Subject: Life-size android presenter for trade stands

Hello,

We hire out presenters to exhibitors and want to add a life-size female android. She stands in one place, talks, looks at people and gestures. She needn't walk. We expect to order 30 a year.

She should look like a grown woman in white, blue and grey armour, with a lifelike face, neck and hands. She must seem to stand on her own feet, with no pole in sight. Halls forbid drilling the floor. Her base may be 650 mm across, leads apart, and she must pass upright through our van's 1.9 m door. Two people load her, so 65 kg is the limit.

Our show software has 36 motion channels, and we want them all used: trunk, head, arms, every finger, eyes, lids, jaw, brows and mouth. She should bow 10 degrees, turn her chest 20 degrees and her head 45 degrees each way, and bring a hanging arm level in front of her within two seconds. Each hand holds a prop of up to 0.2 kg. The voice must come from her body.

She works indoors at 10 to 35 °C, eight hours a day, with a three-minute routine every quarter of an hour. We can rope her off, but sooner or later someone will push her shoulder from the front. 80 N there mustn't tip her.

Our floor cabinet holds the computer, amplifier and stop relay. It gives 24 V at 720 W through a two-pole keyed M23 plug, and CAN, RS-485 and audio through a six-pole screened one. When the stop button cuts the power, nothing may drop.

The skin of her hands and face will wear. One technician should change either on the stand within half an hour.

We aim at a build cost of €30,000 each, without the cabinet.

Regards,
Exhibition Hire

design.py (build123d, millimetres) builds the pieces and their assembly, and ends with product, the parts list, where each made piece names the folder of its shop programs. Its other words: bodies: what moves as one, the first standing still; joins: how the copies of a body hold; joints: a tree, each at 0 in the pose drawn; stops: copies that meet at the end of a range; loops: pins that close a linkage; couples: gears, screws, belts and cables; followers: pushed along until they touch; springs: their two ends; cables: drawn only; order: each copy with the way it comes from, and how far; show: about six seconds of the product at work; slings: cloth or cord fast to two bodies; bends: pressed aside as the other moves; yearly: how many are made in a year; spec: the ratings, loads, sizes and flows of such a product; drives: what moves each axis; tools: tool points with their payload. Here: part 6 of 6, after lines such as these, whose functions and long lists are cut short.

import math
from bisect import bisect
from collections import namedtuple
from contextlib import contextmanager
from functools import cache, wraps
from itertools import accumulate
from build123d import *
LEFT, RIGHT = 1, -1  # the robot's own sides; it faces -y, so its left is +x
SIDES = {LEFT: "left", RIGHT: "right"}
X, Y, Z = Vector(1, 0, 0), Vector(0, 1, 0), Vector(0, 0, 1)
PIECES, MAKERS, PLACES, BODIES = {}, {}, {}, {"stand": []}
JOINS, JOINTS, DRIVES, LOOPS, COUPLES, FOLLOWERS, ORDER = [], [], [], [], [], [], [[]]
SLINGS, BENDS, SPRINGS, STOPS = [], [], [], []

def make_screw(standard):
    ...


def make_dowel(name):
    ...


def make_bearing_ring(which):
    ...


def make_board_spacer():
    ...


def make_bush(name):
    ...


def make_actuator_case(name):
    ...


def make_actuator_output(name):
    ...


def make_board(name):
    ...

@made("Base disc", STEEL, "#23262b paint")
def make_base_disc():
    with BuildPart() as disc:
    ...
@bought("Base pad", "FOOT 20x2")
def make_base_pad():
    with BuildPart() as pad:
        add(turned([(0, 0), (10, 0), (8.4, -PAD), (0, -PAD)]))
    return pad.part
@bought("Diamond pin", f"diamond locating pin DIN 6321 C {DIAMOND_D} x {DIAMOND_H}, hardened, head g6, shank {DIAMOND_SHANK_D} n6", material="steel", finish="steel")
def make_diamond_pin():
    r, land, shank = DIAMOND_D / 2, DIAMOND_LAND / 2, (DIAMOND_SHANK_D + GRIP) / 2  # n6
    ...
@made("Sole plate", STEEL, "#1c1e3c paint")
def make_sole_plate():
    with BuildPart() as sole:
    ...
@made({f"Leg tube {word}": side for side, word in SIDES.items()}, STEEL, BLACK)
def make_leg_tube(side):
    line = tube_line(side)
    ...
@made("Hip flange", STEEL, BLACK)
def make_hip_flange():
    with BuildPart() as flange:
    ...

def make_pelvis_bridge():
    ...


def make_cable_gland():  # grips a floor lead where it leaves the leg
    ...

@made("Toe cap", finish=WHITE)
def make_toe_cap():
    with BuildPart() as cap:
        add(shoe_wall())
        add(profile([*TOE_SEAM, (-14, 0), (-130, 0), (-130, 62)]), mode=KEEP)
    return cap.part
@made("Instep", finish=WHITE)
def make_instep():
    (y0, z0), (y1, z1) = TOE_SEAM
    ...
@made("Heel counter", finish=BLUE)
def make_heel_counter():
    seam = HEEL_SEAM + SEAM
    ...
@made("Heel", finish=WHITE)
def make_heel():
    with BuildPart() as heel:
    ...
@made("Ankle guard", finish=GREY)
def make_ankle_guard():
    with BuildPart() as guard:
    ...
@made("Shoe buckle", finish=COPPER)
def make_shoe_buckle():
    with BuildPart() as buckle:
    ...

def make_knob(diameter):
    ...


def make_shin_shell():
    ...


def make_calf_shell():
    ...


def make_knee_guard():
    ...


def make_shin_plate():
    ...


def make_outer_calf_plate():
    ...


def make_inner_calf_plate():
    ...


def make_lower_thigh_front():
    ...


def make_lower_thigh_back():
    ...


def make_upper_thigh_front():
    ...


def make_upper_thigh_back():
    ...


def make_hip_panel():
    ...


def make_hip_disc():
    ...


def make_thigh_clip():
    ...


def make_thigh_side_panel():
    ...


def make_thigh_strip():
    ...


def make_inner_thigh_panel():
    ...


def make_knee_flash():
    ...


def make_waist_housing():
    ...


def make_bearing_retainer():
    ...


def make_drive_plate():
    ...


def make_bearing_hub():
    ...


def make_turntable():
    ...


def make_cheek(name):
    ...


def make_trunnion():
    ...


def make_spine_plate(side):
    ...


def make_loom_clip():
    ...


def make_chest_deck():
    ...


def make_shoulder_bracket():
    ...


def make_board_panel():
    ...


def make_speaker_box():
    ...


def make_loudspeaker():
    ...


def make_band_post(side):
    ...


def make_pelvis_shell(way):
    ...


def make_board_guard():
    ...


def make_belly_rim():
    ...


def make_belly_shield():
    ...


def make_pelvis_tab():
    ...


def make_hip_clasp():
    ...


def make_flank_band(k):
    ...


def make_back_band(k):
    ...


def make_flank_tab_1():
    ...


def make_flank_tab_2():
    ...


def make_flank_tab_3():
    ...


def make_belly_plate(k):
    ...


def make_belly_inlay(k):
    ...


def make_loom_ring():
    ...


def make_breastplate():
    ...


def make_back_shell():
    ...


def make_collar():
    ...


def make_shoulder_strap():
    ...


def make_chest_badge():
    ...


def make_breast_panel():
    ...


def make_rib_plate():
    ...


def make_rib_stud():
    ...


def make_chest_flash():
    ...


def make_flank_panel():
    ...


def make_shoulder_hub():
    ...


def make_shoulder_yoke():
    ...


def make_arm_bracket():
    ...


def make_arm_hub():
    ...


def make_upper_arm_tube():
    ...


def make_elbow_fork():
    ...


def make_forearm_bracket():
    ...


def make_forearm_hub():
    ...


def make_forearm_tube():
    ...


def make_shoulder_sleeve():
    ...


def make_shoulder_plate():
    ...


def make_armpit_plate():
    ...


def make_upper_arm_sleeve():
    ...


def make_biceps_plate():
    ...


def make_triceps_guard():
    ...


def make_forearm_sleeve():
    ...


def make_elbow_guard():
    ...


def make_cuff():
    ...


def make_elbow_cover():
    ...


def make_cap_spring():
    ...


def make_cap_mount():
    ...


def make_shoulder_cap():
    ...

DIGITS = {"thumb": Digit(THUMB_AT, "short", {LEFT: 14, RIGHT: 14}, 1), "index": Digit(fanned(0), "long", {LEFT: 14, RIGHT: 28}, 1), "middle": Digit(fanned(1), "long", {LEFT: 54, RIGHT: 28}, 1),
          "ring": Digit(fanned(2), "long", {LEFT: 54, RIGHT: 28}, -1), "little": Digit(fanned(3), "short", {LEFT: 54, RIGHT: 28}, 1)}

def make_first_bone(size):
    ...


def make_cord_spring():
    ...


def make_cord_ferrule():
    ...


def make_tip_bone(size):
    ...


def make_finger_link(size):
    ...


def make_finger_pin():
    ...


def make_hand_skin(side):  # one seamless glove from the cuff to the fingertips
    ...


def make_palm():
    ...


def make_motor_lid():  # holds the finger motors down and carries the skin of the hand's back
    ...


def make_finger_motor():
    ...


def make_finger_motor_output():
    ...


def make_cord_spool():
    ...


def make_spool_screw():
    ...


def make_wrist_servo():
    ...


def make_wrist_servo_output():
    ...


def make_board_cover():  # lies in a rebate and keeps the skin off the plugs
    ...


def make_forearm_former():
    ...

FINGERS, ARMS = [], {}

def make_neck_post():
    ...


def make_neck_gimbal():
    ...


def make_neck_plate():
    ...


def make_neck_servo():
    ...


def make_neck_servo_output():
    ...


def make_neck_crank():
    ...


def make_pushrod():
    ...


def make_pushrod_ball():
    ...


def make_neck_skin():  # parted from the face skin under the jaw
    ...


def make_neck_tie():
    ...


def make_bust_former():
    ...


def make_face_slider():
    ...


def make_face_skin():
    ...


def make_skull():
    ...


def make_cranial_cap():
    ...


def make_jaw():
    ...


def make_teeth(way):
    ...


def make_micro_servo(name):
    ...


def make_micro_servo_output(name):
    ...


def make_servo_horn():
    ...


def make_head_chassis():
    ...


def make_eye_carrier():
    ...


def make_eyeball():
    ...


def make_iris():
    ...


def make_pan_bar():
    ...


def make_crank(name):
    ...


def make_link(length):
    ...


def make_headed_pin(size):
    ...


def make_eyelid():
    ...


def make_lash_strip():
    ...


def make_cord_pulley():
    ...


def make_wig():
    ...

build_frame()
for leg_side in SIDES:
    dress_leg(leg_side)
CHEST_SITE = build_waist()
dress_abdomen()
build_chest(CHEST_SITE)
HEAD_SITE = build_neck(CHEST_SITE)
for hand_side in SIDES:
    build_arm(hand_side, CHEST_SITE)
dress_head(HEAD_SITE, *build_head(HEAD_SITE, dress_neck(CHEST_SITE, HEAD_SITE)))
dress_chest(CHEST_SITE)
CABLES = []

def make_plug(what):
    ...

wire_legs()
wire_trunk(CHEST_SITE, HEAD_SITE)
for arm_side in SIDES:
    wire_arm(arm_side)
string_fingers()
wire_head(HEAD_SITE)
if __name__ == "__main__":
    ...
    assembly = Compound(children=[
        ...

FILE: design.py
        *[at * make_outer_calf_plate(LEFT) for at in PLACES["Outer calf plate left"]],  # Outer calf plate left
        *[at * make_inner_calf_plate(LEFT) for at in PLACES["Inner calf plate left"]],  # Inner calf plate left
        *[at * make_knob(30) for at in PLACES["Knee knob"]],  # Knee knob
        *[at * make_knee_flash(LEFT) for at in PLACES["Knee flash left"]],  # Knee flash left
        *[at * make_thigh_side_panel(LEFT) for at in PLACES["Thigh side panel left"]],  # Thigh side panel left
        *[at * make_thigh_strip(LEFT) for at in PLACES["Thigh strip left"]],  # Thigh strip left
        *[at * make_inner_thigh_panel(LEFT) for at in PLACES["Inner thigh panel left"]],  # Inner thigh panel left
        *[at * make_hip_panel(LEFT) for at in PLACES["Hip panel left"]],  # Hip panel left
        *[at * make_hip_disc(LEFT) for at in PLACES["Hip disc left"]],  # Hip disc left
        *[at * make_thigh_clip(LEFT) for at in PLACES["Thigh clip left"]],  # Thigh clip left
        *[at * make_lower_thigh_front(RIGHT) for at in PLACES["Lower thigh front right"]],  # Lower thigh front right
        *[at * make_lower_thigh_back(RIGHT) for at in PLACES["Lower thigh back right"]],  # Lower thigh back right
        *[at * make_upper_thigh_front(RIGHT) for at in PLACES["Upper thigh front right"]],  # Upper thigh front right
        *[at * make_upper_thigh_back(RIGHT) for at in PLACES["Upper thigh back right"]],  # Upper thigh back right
        *[at * make_shin_shell(RIGHT) for at in PLACES["Shin shell right"]],  # Shin shell right
        *[at * make_knee_guard(RIGHT) for at in PLACES["Knee guard right"]],  # Knee guard right
        *[at * make_calf_shell(RIGHT) for at in PLACES["Calf shell right"]],  # Calf shell right
        *[at * make_shin_plate(RIGHT) for at in PLACES["Shin plate right"]],  # Shin plate right
        *[at * make_outer_calf_plate(RIGHT) for at in PLACES["Outer calf plate right"]],  # Outer calf plate right
        *[at * make_inner_calf_plate(RIGHT) for at in PLACES["Inner calf plate right"]],  # Inner calf plate right
        *[at * make_knee_flash(RIGHT) for at in PLACES["Knee flash right"]],  # Knee flash right
        *[at * make_thigh_side_panel(RIGHT) for at in PLACES["Thigh side panel right"]],  # Thigh side panel right
        *[at * make_thigh_strip(RIGHT) for at in PLACES["Thigh strip right"]],  # Thigh strip right
        *[at * make_inner_thigh_panel(RIGHT) for at in PLACES["Inner thigh panel right"]],  # Inner thigh panel right
        *[at * make_hip_panel(RIGHT) for at in PLACES["Hip panel right"]],  # Hip panel right
        *[at * make_hip_disc(RIGHT) for at in PLACES["Hip disc right"]],  # Hip disc right
        *[at * make_thigh_clip(RIGHT) for at in PLACES["Thigh clip right"]],  # Thigh clip right
        *[at * make_waist_housing() for at in PLACES["Waist housing"]],  # Waist housing
        *[at * make_actuator_case("Waist actuator") for at in PLACES["Waist actuator"]],  # Waist actuator
        *[at * make_actuator_output("Waist actuator") for at in PLACES["Waist actuator output"]],  # Waist actuator output
        *[at * make_screw("ISO4762 M4x12") for at in PLACES["Cap screw M4x12"]],  # Cap screw M4x12
        *[at * make_drive_plate() for at in PLACES["Drive plate"]],  # Drive plate
        *[at * make_screw("ISO10642 M5x14") for at in PLACES["Sunk screw M5x14"]],  # Sunk screw M5x14
        *[at * make_bearing_hub() for at in PLACES["Bearing hub"]],  # Bearing hub
        *[at * make_dowel("Drive pin") for at in PLACES["Drive pin"]],  # Drive pin
        *[at * make_bearing_ring(("Waist bearing", "outer")) for at in PLACES["Waist bearing outer"]],  # Waist bearing outer
        *[at * make_bearing_ring(("Waist bearing", "inner")) for at in PLACES["Waist bearing inner"]],  # Waist bearing inner
        *[at * make_bearing_retainer() for at in PLACES["Bearing retainer"]],  # Bearing retainer
        *[at * make_screw("ISO10642 M4x12") for at in PLACES["Sunk screw M4x12"]],  # Sunk screw M4x12
        *[at * make_pelvis_bridge() for at in PLACES["Pelvis bridge"]],  # Pelvis bridge
        *[at * make_screw("ISO10642 M5x16") for at in PLACES["Sunk screw M5x16"]],  # Sunk screw M5x16
        *[at * make_band_post(LEFT) for at in PLACES["Band post left"]],  # Band post left
        *[at * make_band_post(RIGHT) for at in PLACES["Band post right"]],  # Band post right
        *[at * make_screw("ISO10642 M6x20") for at in PLACES["Sunk screw M6x20"]],  # Sunk screw M6x20
        *[at * make_board_spacer() for at in PLACES["Board spacer"]],  # Board spacer
        *[at * make_board("Power board") for at in PLACES["Power board"]],  # Power board
        *[at * make_screw("ISO4762 M3x12") for at in PLACES["Cap screw M3x12"]],  # Cap screw M3x12
        *[at * make_board_guard() for at in PLACES["Board guard"]],  # Board guard
        *[at * make_screw("ISO4762 M5x16") for at in PLACES["Cap screw M5x16"]],  # Cap screw M5x16
        *[at * make_cable_gland() for at in PLACES["Cable gland"]],  # Cable gland
        *[at * make_turntable() for at in PLACES["Turntable"]],  # Turntable
        *[at * make_cheek("Drive cheek") for at in PLACES["Drive cheek"]],  # Drive cheek
        *[at * make_cheek("Idle cheek") for at in PLACES["Idle cheek"]],  # Idle cheek
        *[at * make_screw("ISO10642 M4x16") for at in PLACES["Sunk screw M4x16"]],  # Sunk screw M4x16
        *[at * make_screw("ISO10642 M5x25") for at in PLACES["Sunk screw M5x25"]],  # Sunk screw M5x25
        *[at * make_bearing_ring(("Trunnion bearing", "outer")) for at in PLACES["Trunnion bearing outer"]],  # Trunnion bearing outer
        *[at * make_bearing_ring(("Trunnion bearing", "inner")) for at in PLACES["Trunnion bearing inner"]],  # Trunnion bearing inner
        *[at * make_spine_plate(LEFT) for at in PLACES["Spine plate left"]],  # Spine plate left
        *[at * make_neck_servo() for at in PLACES["Neck servo"]],  # Neck servo
        *[at * make_neck_servo_output() for at in PLACES["Neck servo output"]],  # Neck servo output
        *[at * make_screw("ISO4762 M2.5x12") for at in PLACES["Cap screw M2.5x12"]],  # Cap screw M2.5x12
        *[at * make_neck_crank() for at in PLACES["Neck crank"]],  # Neck crank
        *[at * make_screw("ISO4762 M2.5x8") for at in PLACES["Cap screw M2.5x8"]],  # Cap screw M2.5x8
        *[at * make_pushrod() for at in PLACES["Pushrod"]],  # Pushrod
        *[at * make_pushrod_ball() for at in PLACES["Pushrod ball"]],  # Pushrod ball
        *[at * make_spine_plate(RIGHT) for at in PLACES["Spine plate right"]],  # Spine plate right
        *[at * make_trunnion() for at in PLACES["Trunnion"]],  # Trunnion
        *[at * make_screw("ISO4762 M5x12") for at in PLACES["Cap screw M5x12"]],  # Cap screw M5x12
        *[at * make_pelvis_shell(-1) for at in PLACES["Pelvis front"]],  # Pelvis front
        *[at * make_screw("TAPPING 3.5x22") for at in PLACES["Tapping screw 3.5x22"]],  # Tapping screw 3.5x22
        *[at * make_pelvis_shell(1) for at in PLACES["Pelvis back"]],  # Pelvis back
        *[at * make_belly_rim() for at in PLACES["Belly rim"]],  # Belly rim
        *[at * make_belly_shield() for at in PLACES["Belly shield"]],  # Belly shield
        *[at * make_pelvis_tab() for at in PLACES["Pelvis tab"]],  # Pelvis tab
        *[at * make_hip_clasp(LEFT) for at in PLACES["Hip clasp left"]],  # Hip clasp left
        *[at * make_hip_clasp(RIGHT) for at in PLACES["Hip clasp right"]],  # Hip clasp right
        *[at * make_belly_plate(4) for at in PLACES["Belly plate 4"]],  # Belly plate 4
        *[at * make_belly_inlay(4) for at in PLACES["Belly inlay 4"]],  # Belly inlay 4
        *[at * make_flank_band(3) for at in PLACES["Flank band 3"]],  # Flank band 3
        *[at * make_back_band(3) for at in PLACES["Back band 3"]],  # Back band 3
        *[at * make_flank_tab_3(LEFT) for at in PLACES["Flank tab 3 left"]],  # Flank tab 3 left
        *[at * make_flank_tab_3(RIGHT) for at in PLACES["Flank tab 3 right"]],  # Flank tab 3 right
        *[at * make_belly_plate(3) for at in PLACES["Belly plate 3"]],  # Belly plate 3
        *[at * make_belly_inlay(3) for at in PLACES["Belly inlay 3"]],  # Belly inlay 3
        *[at * make_flank_band(2) for at in PLACES["Flank band 2"]],  # Flank band 2
        *[at * make_back_band(2) for at in PLACES["Back band 2"]],  # Back band 2
        *[at * make_flank_tab_2(LEFT) for at in PLACES["Flank tab 2 left"]],  # Flank tab 2 left
        *[at * make_flank_tab_2(RIGHT) for at in PLACES["Flank tab 2 right"]],  # Flank tab 2 right
        *[at * make_belly_plate(2) for at in PLACES["Belly plate 2"]],  # Belly plate 2
        *[at * make_belly_inlay(2) for at in PLACES["Belly inlay 2"]],  # Belly inlay 2
        *[at * make_flank_band(1) for at in PLACES["Flank band 1"]],  # Flank band 1
        *[at * make_back_band(1) for at in PLACES["Back band 1"]],  # Back band 1
        *[at * make_flank_tab_1(LEFT) for at in PLACES["Flank tab 1 left"]],  # Flank tab 1 left
        *[at * make_flank_tab_1(RIGHT) for at in PLACES["Flank tab 1 right"]],  # Flank tab 1 right
        *[at * make_belly_plate(1) for at in PLACES["Belly plate 1"]],  # Belly plate 1
        *[at * make_belly_inlay(1) for at in PLACES["Belly inlay 1"]],  # Belly inlay 1
        *[at * make_speaker_box() for at in PLACES["Speaker box"]],  # Speaker box
        *[at * make_loudspeaker() for at in PLACES["Loudspeaker"]],  # Loudspeaker
        *[at * make_screw("TAPPING 2.9x9.5") for at in PLACES["Tapping screw 2.9x9.5"]],  # Tapping screw 2.9x9.5
        *[at * make_screw("ISO4762 M3x10") for at in PLACES["Cap screw M3x10"]],  # Cap screw M3x10
        *[at * make_board_panel() for at in PLACES["Board panel"]],  # Board panel
        *[at * make_screw("ISO4762 M3x8") for at in PLACES["Cap screw M3x8"]],  # Cap screw M3x8
        *[at * make_board("Chest board") for at in PLACES["Chest board"]],  # Chest board
        *[at * make_loom_clip() for at in PLACES["Loom clip"]],  # Loom clip
        *[at * make_chest_deck() for at in PLACES["Chest deck"]],  # Chest deck
        *[at * make_screw("ISO10642 M4x14") for at in PLACES["Sunk screw M4x14"]],  # Sunk screw M4x14
        *[at * make_bush("Plate bush") for at in PLACES["Plate bush"]],  # Plate bush
        *[at * make_neck_post() for at in PLACES["Neck post"]],  # Neck post
        *[at * make_neck_gimbal() for at in PLACES["Neck gimbal"]],  # Neck gimbal
        *[at * make_dowel("Gimbal pin") for at in PLACES["Gimbal pin"]],  # Gimbal pin
        *[at * make_neck_plate() for at in PLACES["Neck plate"]],  # Neck plate
        *[at * make_actuator_case("Twist actuator") for at in PLACES["Twist actuator"]],  # Twist actuator
        *[at * make_actuator_output("Twist actuator") for at in PLACES["Twist actuator output"]],  # Twist actuator output
        *[at * make_screw("ISO10642 M3x10") for at in PLACES["Sunk screw M3x10"]],  # Sunk screw M3x10
        *[at * make_dowel("Gimbal stub") for at in PLACES["Gimbal stub"]],  # Gimbal stub
        *[at * make_screw("ISO4762 M3x14") for at in PLACES["Cap screw M3x14"]],  # Cap screw M3x14
        *[at * make_shoulder_bracket() for at in PLACES["Shoulder bracket"]],  # Shoulder bracket
        *[at * make_actuator_case("Shoulder actuator") for at in PLACES["Shoulder actuator"]],  # Shoulder actuator
        *[at * make_actuator_output("Shoulder actuator") for at in PLACES["Shoulder actuator output"]],  # Shoulder actuator output
        *[at * make_shoulder_strap() for at in PLACES["Shoulder strap"]],  # Shoulder strap
        *[at * make_shoulder_hub() for at in PLACES["Shoulder hub"]],  # Shoulder hub
        *[at * make_dowel("Yoke dowel") for at in PLACES["Yoke dowel"]],  # Yoke dowel
        *[at * make_shoulder_yoke() for at in PLACES["Shoulder yoke"]],  # Shoulder yoke
        *[at * make_screw("ISO10642 M4x30") for at in PLACES["Sunk screw M4x30"]],  # Sunk screw M4x30
        *[at * make_arm_bracket() for at in PLACES["Arm bracket"]],  # Arm bracket
        *[at * make_shoulder_sleeve(LEFT) for at in PLACES["Shoulder sleeve left"]],  # Shoulder sleeve left
        *[at * make_shoulder_plate(LEFT) for at in PLACES["Shoulder plate left"]],  # Shoulder plate left
        *[at * make_armpit_plate(LEFT) for at in PLACES["Armpit plate left"]],  # Armpit plate left
        *[at * make_actuator_case("Arm actuator") for at in PLACES["Arm actuator"]],  # Arm actuator
        *[at * make_actuator_output("Arm actuator") for at in PLACES["Arm actuator output"]],  # Arm actuator output
        *[at * make_screw("ISO10642 M3x14") for at in PLACES["Sunk screw M3x14"]],  # Sunk screw M3x14
        *[at * make_arm_hub() for at in PLACES["Arm hub"]],  # Arm hub
        *[at * make_dowel("Tube pin") for at in PLACES["Tube pin"]],  # Tube pin
        *[at * make_elbow_fork() for at in PLACES["Elbow fork"]],  # Elbow fork
        *[at * make_upper_arm_tube() for at in PLACES["Upper-arm tube"]],  # Upper-arm tube
        *[at * make_upper_arm_sleeve(LEFT) for at in PLACES["Upper-arm sleeve left"]],  # Upper-arm sleeve left
        *[at * make_bush("Loom bush") for at in PLACES["Loom bush"]],  # Loom bush
        *[at * make_biceps_plate() for at in PLACES["Biceps plate"]],  # Biceps plate
        *[at * make_triceps_guard() for at in PLACES["Triceps guard"]],  # Triceps guard
        *[at * make_forearm_bracket() for at in PLACES["Forearm bracket"]],  # Forearm bracket
        *[at * make_forearm_sleeve(LEFT) for at in PLACES["Forearm sleeve left"]],  # Forearm sleeve left
        *[at * make_elbow_cover() for at in PLACES["Elbow cover"]],  # Elbow cover
        *[at * make_elbow_guard(LEFT) for at in PLACES["Elbow guard left"]],  # Elbow guard left
        *[at * make_cuff(LEFT) for at in PLACES["Cuff left"]],  # Cuff left
        *[at * make_forearm_hub() for at in PLACES["Forearm hub"]],  # Forearm hub
        *[at * make_dowel("Tube key") for at in PLACES["Tube key"]],  # Tube key
        *[at * make_forearm_tube() for at in PLACES["Forearm tube"]],  # Forearm tube
        *[at * make_forearm_former(LEFT) for at in PLACES["Forearm former left"]],  # Forearm former left
        *[at * make_wrist_servo() for at in PLACES["Wrist servo"]],  # Wrist servo
        *[at * make_wrist_servo_output() for at in PLACES["Wrist servo output"]],  # Wrist servo output

        *[at * make_screw("ISO4762 M2x6") for at in PLACES["Cap screw M2x6"]],  # Cap screw M2x6
        *[at * make_board("Hand board") for at in PLACES["Hand board"]],  # Hand board
        *[at * make_screw("TAPPING 2.2x6.5") for at in PLACES["Tapping screw 2.2x6.5"]],  # Tapping screw 2.2x6.5
        *[at * make_palm(LEFT) for at in PLACES["Palm left"]],  # Palm left
        *[at * make_finger_motor() for at in PLACES["Finger motor"]],  # Finger motor
        *[at * make_finger_motor_output() for at in PLACES["Finger motor output"]],  # Finger motor output
        *[at * make_cord_spool() for at in PLACES["Cord spool"]],  # Cord spool
        *[at * make_spool_screw() for at in PLACES["Spool screw"]],  # Spool screw
        *[at * make_bearing_ring(("Spool bearing", "outer")) for at in PLACES["Spool bearing outer"]],  # Spool bearing outer
        *[at * make_bearing_ring(("Spool bearing", "inner")) for at in PLACES["Spool bearing inner"]],  # Spool bearing inner
        *[at * make_finger_link("short") for at in PLACES["Finger link short"]],  # Finger link short
        *[at * make_dowel("Link pin") for at in PLACES["Link pin"]],  # Link pin
        *[at * make_tip_bone("short") for at in PLACES["Tip bone short"]],  # Tip bone short
        *[at * make_first_bone("short") for at in PLACES["First bone short"]],  # First bone short
        *[at * make_cord_spring() for at in PLACES["Cord spring"]],  # Cord spring
        *[at * make_cord_ferrule() for at in PLACES["Cord ferrule"]],  # Cord ferrule
        *[at * make_finger_pin() for at in PLACES["Finger pin"]],  # Finger pin
        *[at * make_finger_link("long") for at in PLACES["Finger link long"]],  # Finger link long
        *[at * make_tip_bone("long") for at in PLACES["Tip bone long"]],  # Tip bone long
        *[at * make_first_bone("long") for at in PLACES["First bone long"]],  # First bone long
        *[at * make_dowel("Thumb guide") for at in PLACES["Thumb guide"]],  # Thumb guide
        *[at * make_dowel("Cord guide") for at in PLACES["Cord guide"]],  # Cord guide
        *[at * make_motor_lid(LEFT) for at in PLACES["Motor lid left"]],  # Motor lid left
        *[at * make_bearing_ring(("Wrist bearing", "outer")) for at in PLACES["Wrist bearing outer"]],  # Wrist bearing outer
        *[at * make_bearing_ring(("Wrist bearing", "inner")) for at in PLACES["Wrist bearing inner"]],  # Wrist bearing inner
        *[at * make_board_cover() for at in PLACES["Board cover"]],  # Board cover
        *[at * make_hand_skin(LEFT) for at in PLACES["Hand skin left"]],  # Hand skin left
        *[at * make_cap_mount() for at in PLACES["Cap mount"]],  # Cap mount
        *[at * make_cap_spring() for at in PLACES["Cap spring"]],  # Cap spring
        *[at * make_shoulder_cap() for at in PLACES["Shoulder cap"]],  # Shoulder cap
        *[at * make_dowel("Cap pin") for at in PLACES["Cap pin"]],  # Cap pin
        *[at * make_shoulder_sleeve(RIGHT) for at in PLACES["Shoulder sleeve right"]],  # Shoulder sleeve right
        *[at * make_shoulder_plate(RIGHT) for at in PLACES["Shoulder plate right"]],  # Shoulder plate right
        *[at * make_armpit_plate(RIGHT) for at in PLACES["Armpit plate right"]],  # Armpit plate right
        *[at * make_upper_arm_sleeve(RIGHT) for at in PLACES["Upper-arm sleeve right"]],  # Upper-arm sleeve right
        *[at * make_forearm_sleeve(RIGHT) for at in PLACES["Forearm sleeve right"]],  # Forearm sleeve right
        *[at * make_elbow_guard(RIGHT) for at in PLACES["Elbow guard right"]],  # Elbow guard right
        *[at * make_cuff(RIGHT) for at in PLACES["Cuff right"]],  # Cuff right
        *[at * make_forearm_former(RIGHT) for at in PLACES["Forearm former right"]],  # Forearm former right
        *[at * make_palm(RIGHT) for at in PLACES["Palm right"]],  # Palm right
        *[at * make_motor_lid(RIGHT) for at in PLACES["Motor lid right"]],  # Motor lid right
        *[at * make_hand_skin(RIGHT) for at in PLACES["Hand skin right"]],  # Hand skin right
        *[at * make_bust_former() for at in PLACES["Bust former"]],  # Bust former
        *[at * make_neck_skin() for at in PLACES["Neck skin"]],  # Neck skin
        *[at * make_head_chassis() for at in PLACES["Head chassis"]],  # Head chassis
        *[at * make_neck_tie() for at in PLACES["Neck tie"]],  # Neck tie
        *[at * make_jaw() for at in PLACES["Jaw"]],  # Jaw
        *[at * make_teeth(-1) for at in PLACES["Lower teeth"]],  # Lower teeth
        *[at * make_servo_horn() for at in PLACES["Servo horn"]],  # Servo horn
        *[at * make_micro_servo("Jaw servo") for at in PLACES["Jaw servo"]],  # Jaw servo
        *[at * make_micro_servo_output("Jaw servo") for at in PLACES["Jaw servo output"]],  # Jaw servo output
        *[at * make_screw("ISO4762 M2x5") for at in PLACES["Cap screw M2x5"]],  # Cap screw M2x5
        *[at * make_headed_pin((3, 10)) for at in PLACES["Jaw pin"]],  # Jaw pin
        *[at * make_micro_servo("Micro servo") for at in PLACES["Micro servo"]],  # Micro servo
        *[at * make_micro_servo_output("Micro servo") for at in PLACES["Micro servo output"]],  # Micro servo output
        *[at * make_crank("Servo crank") for at in PLACES["Servo crank"]],  # Servo crank
        *[at * make_eyelid(LEFT) for at in PLACES["Eyelid left"]],  # Eyelid left
        *[at * make_lash_strip() for at in PLACES["Lash strip"]],  # Lash strip
        *[at * make_link(75) for at in PLACES["Lid link"]],  # Lid link
        *[at * make_headed_pin((2, 6)) for at in PLACES["Pivot pin"]],  # Pivot pin
        *[at * make_eyelid(RIGHT) for at in PLACES["Eyelid right"]],  # Eyelid right
        *[at * make_dowel("Eye axle") for at in PLACES["Eye axle"]],  # Eye axle
        *[at * make_eye_carrier() for at in PLACES["Eye carrier"]],  # Eye carrier
        *[at * make_eyeball() for at in PLACES["Eyeball"]],  # Eyeball
        *[at * make_dowel("Eye pin") for at in PLACES["Eye pin"]],  # Eye pin
        *[at * make_iris() for at in PLACES["Iris"]],  # Iris
        *[at * make_crank("Pan crank") for at in PLACES["Pan crank"]],  # Pan crank
        *[at * make_pan_bar() for at in PLACES["Pan bar"]],  # Pan bar
        *[at * make_link(99) for at in PLACES["Tilt link"]],  # Tilt link
        *[at * make_screw("TAPPING 2.2x13") for at in PLACES["Tapping screw 2.2x13"]],  # Tapping screw 2.2x13
        *[at * make_cord_pulley() for at in PLACES["Cord pulley"]],  # Cord pulley
        *[at * make_board("Head board") for at in PLACES["Head board"]],  # Head board
        *[at * make_skull() for at in PLACES["Skull"]],  # Skull
        *[at * make_face_slider() for at in PLACES["Face slider"]],  # Face slider
        *[at * make_teeth(1) for at in PLACES["Upper teeth"]],  # Upper teeth
        *[at * make_face_skin() for at in PLACES["Face skin"]],  # Face skin
        *[at * make_cranial_cap() for at in PLACES["Cranial cap"]],  # Cranial cap
        *[at * make_wig() for at in PLACES["Wig"]],  # Wig
        *[at * make_breastplate() for at in PLACES["Breastplate"]],  # Breastplate
        *[at * make_loom_ring() for at in PLACES["Loom ring"]],  # Loom ring
        *[at * make_back_shell() for at in PLACES["Back shell"]],  # Back shell
        *[at * make_screw("ISO4762 M4x10") for at in PLACES["Cap screw M4x10"]],  # Cap screw M4x10
        *[at * make_collar() for at in PLACES["Collar"]],  # Collar
        *[at * make_chest_badge() for at in PLACES["Chest badge"]],  # Chest badge
        *[at * make_breast_panel(LEFT) for at in PLACES["Breast panel left"]],  # Breast panel left
        *[at * make_rib_plate(LEFT) for at in PLACES["Rib plate left"]],  # Rib plate left
        *[at * make_rib_stud(LEFT) for at in PLACES["Rib stud left"]],  # Rib stud left
        *[at * make_chest_flash(LEFT) for at in PLACES["Chest flash left"]],  # Chest flash left
        *[at * make_flank_panel(LEFT) for at in PLACES["Flank panel left"]],  # Flank panel left
        *[at * make_breast_panel(RIGHT) for at in PLACES["Breast panel right"]],  # Breast panel right
        *[at * make_rib_plate(RIGHT) for at in PLACES["Rib plate right"]],  # Rib plate right
        *[at * make_rib_stud(RIGHT) for at in PLACES["Rib stud right"]],  # Rib stud right
        *[at * make_chest_flash(RIGHT) for at in PLACES["Chest flash right"]],  # Chest flash right
        *[at * make_flank_panel(RIGHT) for at in PLACES["Flank panel right"]],  # Flank panel right
        *[at * make_plug("keyed circular plug M23, 2 poles, 30 A") for at in PLACES["Power plug"]],  # Power plug
        *[at * make_plug("keyed circular plug M23, 6 poles and screen") for at in PLACES["Data plug"]],  # Data plug
    ])


def plain(value):
    """The same, in lists and rounded numbers."""
    if isinstance(value, dict):
        return {key: plain(v) for key, v in value.items()}
    if isinstance(value, (list, tuple, Vector)):
        return [plain(v) for v in value]
    return round(value, 5) if isinstance(value, float) else value


def gesture(seconds, **parts):
    move = dict.fromkeys((d["joint"] for d in DRIVES if d["joint"].split()[-1] not in DIGITS), 0) | parts.pop("trunk", {})
    for word, angles in parts.items():
        move |= {f"{word} {joint}": angle for joint, angle in angles.items()}
    return {"move": move, "seconds": seconds}


def arm(pitch, roll, twist, elbow, turn, wrist, **face):
    return {"shoulder pitch": pitch, "shoulder roll": roll, "arm twist": twist, "elbow": elbow, "forearm twist": turn, "wrist": wrist,
            **{name.replace("_", " "): angle for name, angle in face.items()}}


SHOW = [
    gesture(1.5, trunk={"waist yaw": 15, "neck yaw": 32, "neck pitch": -6, "eye pan": 18, "eye tilt": -8, "jaw": 9},
            left=arm(12, 24, 8, -48, -10, 18, brow=40), right=arm(4, 6, 34, -14, 10, -14, brow=40)),
    gesture(1.6, trunk={"waist yaw": -14, "neck yaw": -24, "neck roll": 9, "eye pan": -16, "jaw": 2},
            left=arm(-26, -12, -36, 4, -70, 4, mouth_corner=45), right=arm(48, 14, 50, 26, 150, -18, mouth_corner=45)),
    gesture(1.5, trunk={"waist pitch": 13, "neck pitch": 14, "eye tilt": 10, "jaw": 8},
            left=arm(-22, -14, -62, -10, -110, 18, lid=34), right=arm(12, 4, 6, -10, 70, 9, lid=34)),
    gesture(1.4)]

product = plain({
    "name": "Female android exhibition humanoid",
    "yearly": 30,
    "pieces": PIECES,
    "bodies": BODIES,
    "joins": JOINS,
    "joints": JOINTS,
    "loops": LOOPS,
    "couples": COUPLES,
    "followers": FOLLOWERS,
    "slings": SLINGS,
    "bends": BENDS,
    "springs": SPRINGS,
    "stops": STOPS,
    "drives": DRIVES,
    "tools": [{"on": f"Palm {word}-1", "at": ARMS[side][-1].point((-14, 0, -60)), "payload_kg": 0.2} for side, word in SIDES.items()],
    # The floor box with the mains supply, computer, amplifier, safety relay and stop button is left out; its leads end at the two plugs.
    # 24 V 30 A: floor box, safety relay, power plug, 4 mm2 lead in the right leg, power board. The stop button opens that relay: the spring brakes of waist and shoulders close,
    # and the other drivers short their windings, so forearms and head sink slowly. The figure works behind a barrier, out of the visitors' reach.
    # CAN, RS-485 and audio: floor box, data plug, lead in the left leg, power board, trunk loom, chest board, where 120 ohm end the CAN bus; from there the loudspeaker's pair.
    # Power board, blade fuse F1 10 A: waist yaw (3.3 A, peak 7.8). F2 25 A: XT60, trunk loom of 4 mm2, angled XT60 on the chest board (23.8 A with every drive at its rating).
    # The trunk loom is made and tested beforehand: its PH plug, then its XT60, pass the waist's 18 mm bore.
    # Every 24 V lead from the chest board has a plug-in fuse. On VH plugs (10 A) and 1 mm2: waist pitch 10 A (3.3 A, peak 7.8), each shoulder's two drives 7 A (4.2 A, peak 5.8),
    # each arm's twist, elbow and forearm twist 7 A (2.5 A, peak 5). On XH plugs (3 A) and 0.35 mm2: each neck servo 2 A (1.2 A), neck yaw 2 A (peak 0.8), head board 3 A (peak 1.9).
    # Each round actuator has its driver, brake output and encoders built in, on 24 V and CAN, and takes angled plugs. Waist pitch, shoulder pitch and neck yaw have leads from the chest board;
    # shoulder roll hangs on shoulder pitch through its hollow shaft and plugs in under the cap, arm twist and elbow on branches of the arm loom, forearm twist on the loop under the elbow.
    # The four leads that pass a 6 mm hollow shaft are threaded with their contacts crimped on, and these are then clicked into the plug.
    # The two neck servos have built-in drivers and encoders, on 24 V and RS-485 from the chest board.
    # 2 x 7.4 V 3 A (4 A peak), converters on the chest board: five-way XH plug, arm loom, hand's lead past the elbow and through the forearm's hollow shaft, Pico-Lock plug (3 A), hand board.
    # The hand board has a 3 A fuse and a clamp diode, a socket for the wrist servo's own lead (1.2 A), and for each finger motor a five-core lead, a potentiometer input and a bridge,
    # which a shunt of 0.68 ohm limits to 0.22 A: 2.3 A with the wrist and all five fingers stalled.
    # 2 x 6 V 3 A (4 A peak), converters on the head board, fed by the head's own lead from the chest board: a three-core lead to each of eight micro servos (0.6 A) and the jaw servo (1.3 A).
    "cables": CABLES,
    "order": ORDER[0],
    "show": SHOW,
    "spec": {"grams": 55000,  # an estimate: figure 30 kg, base 25 kg
             "volts": 24, "watts": 720, "loads": [{"on": "Chest deck-1", "newtons": 80, "way": Y}]},  # a visitor's push at the shoulder
})
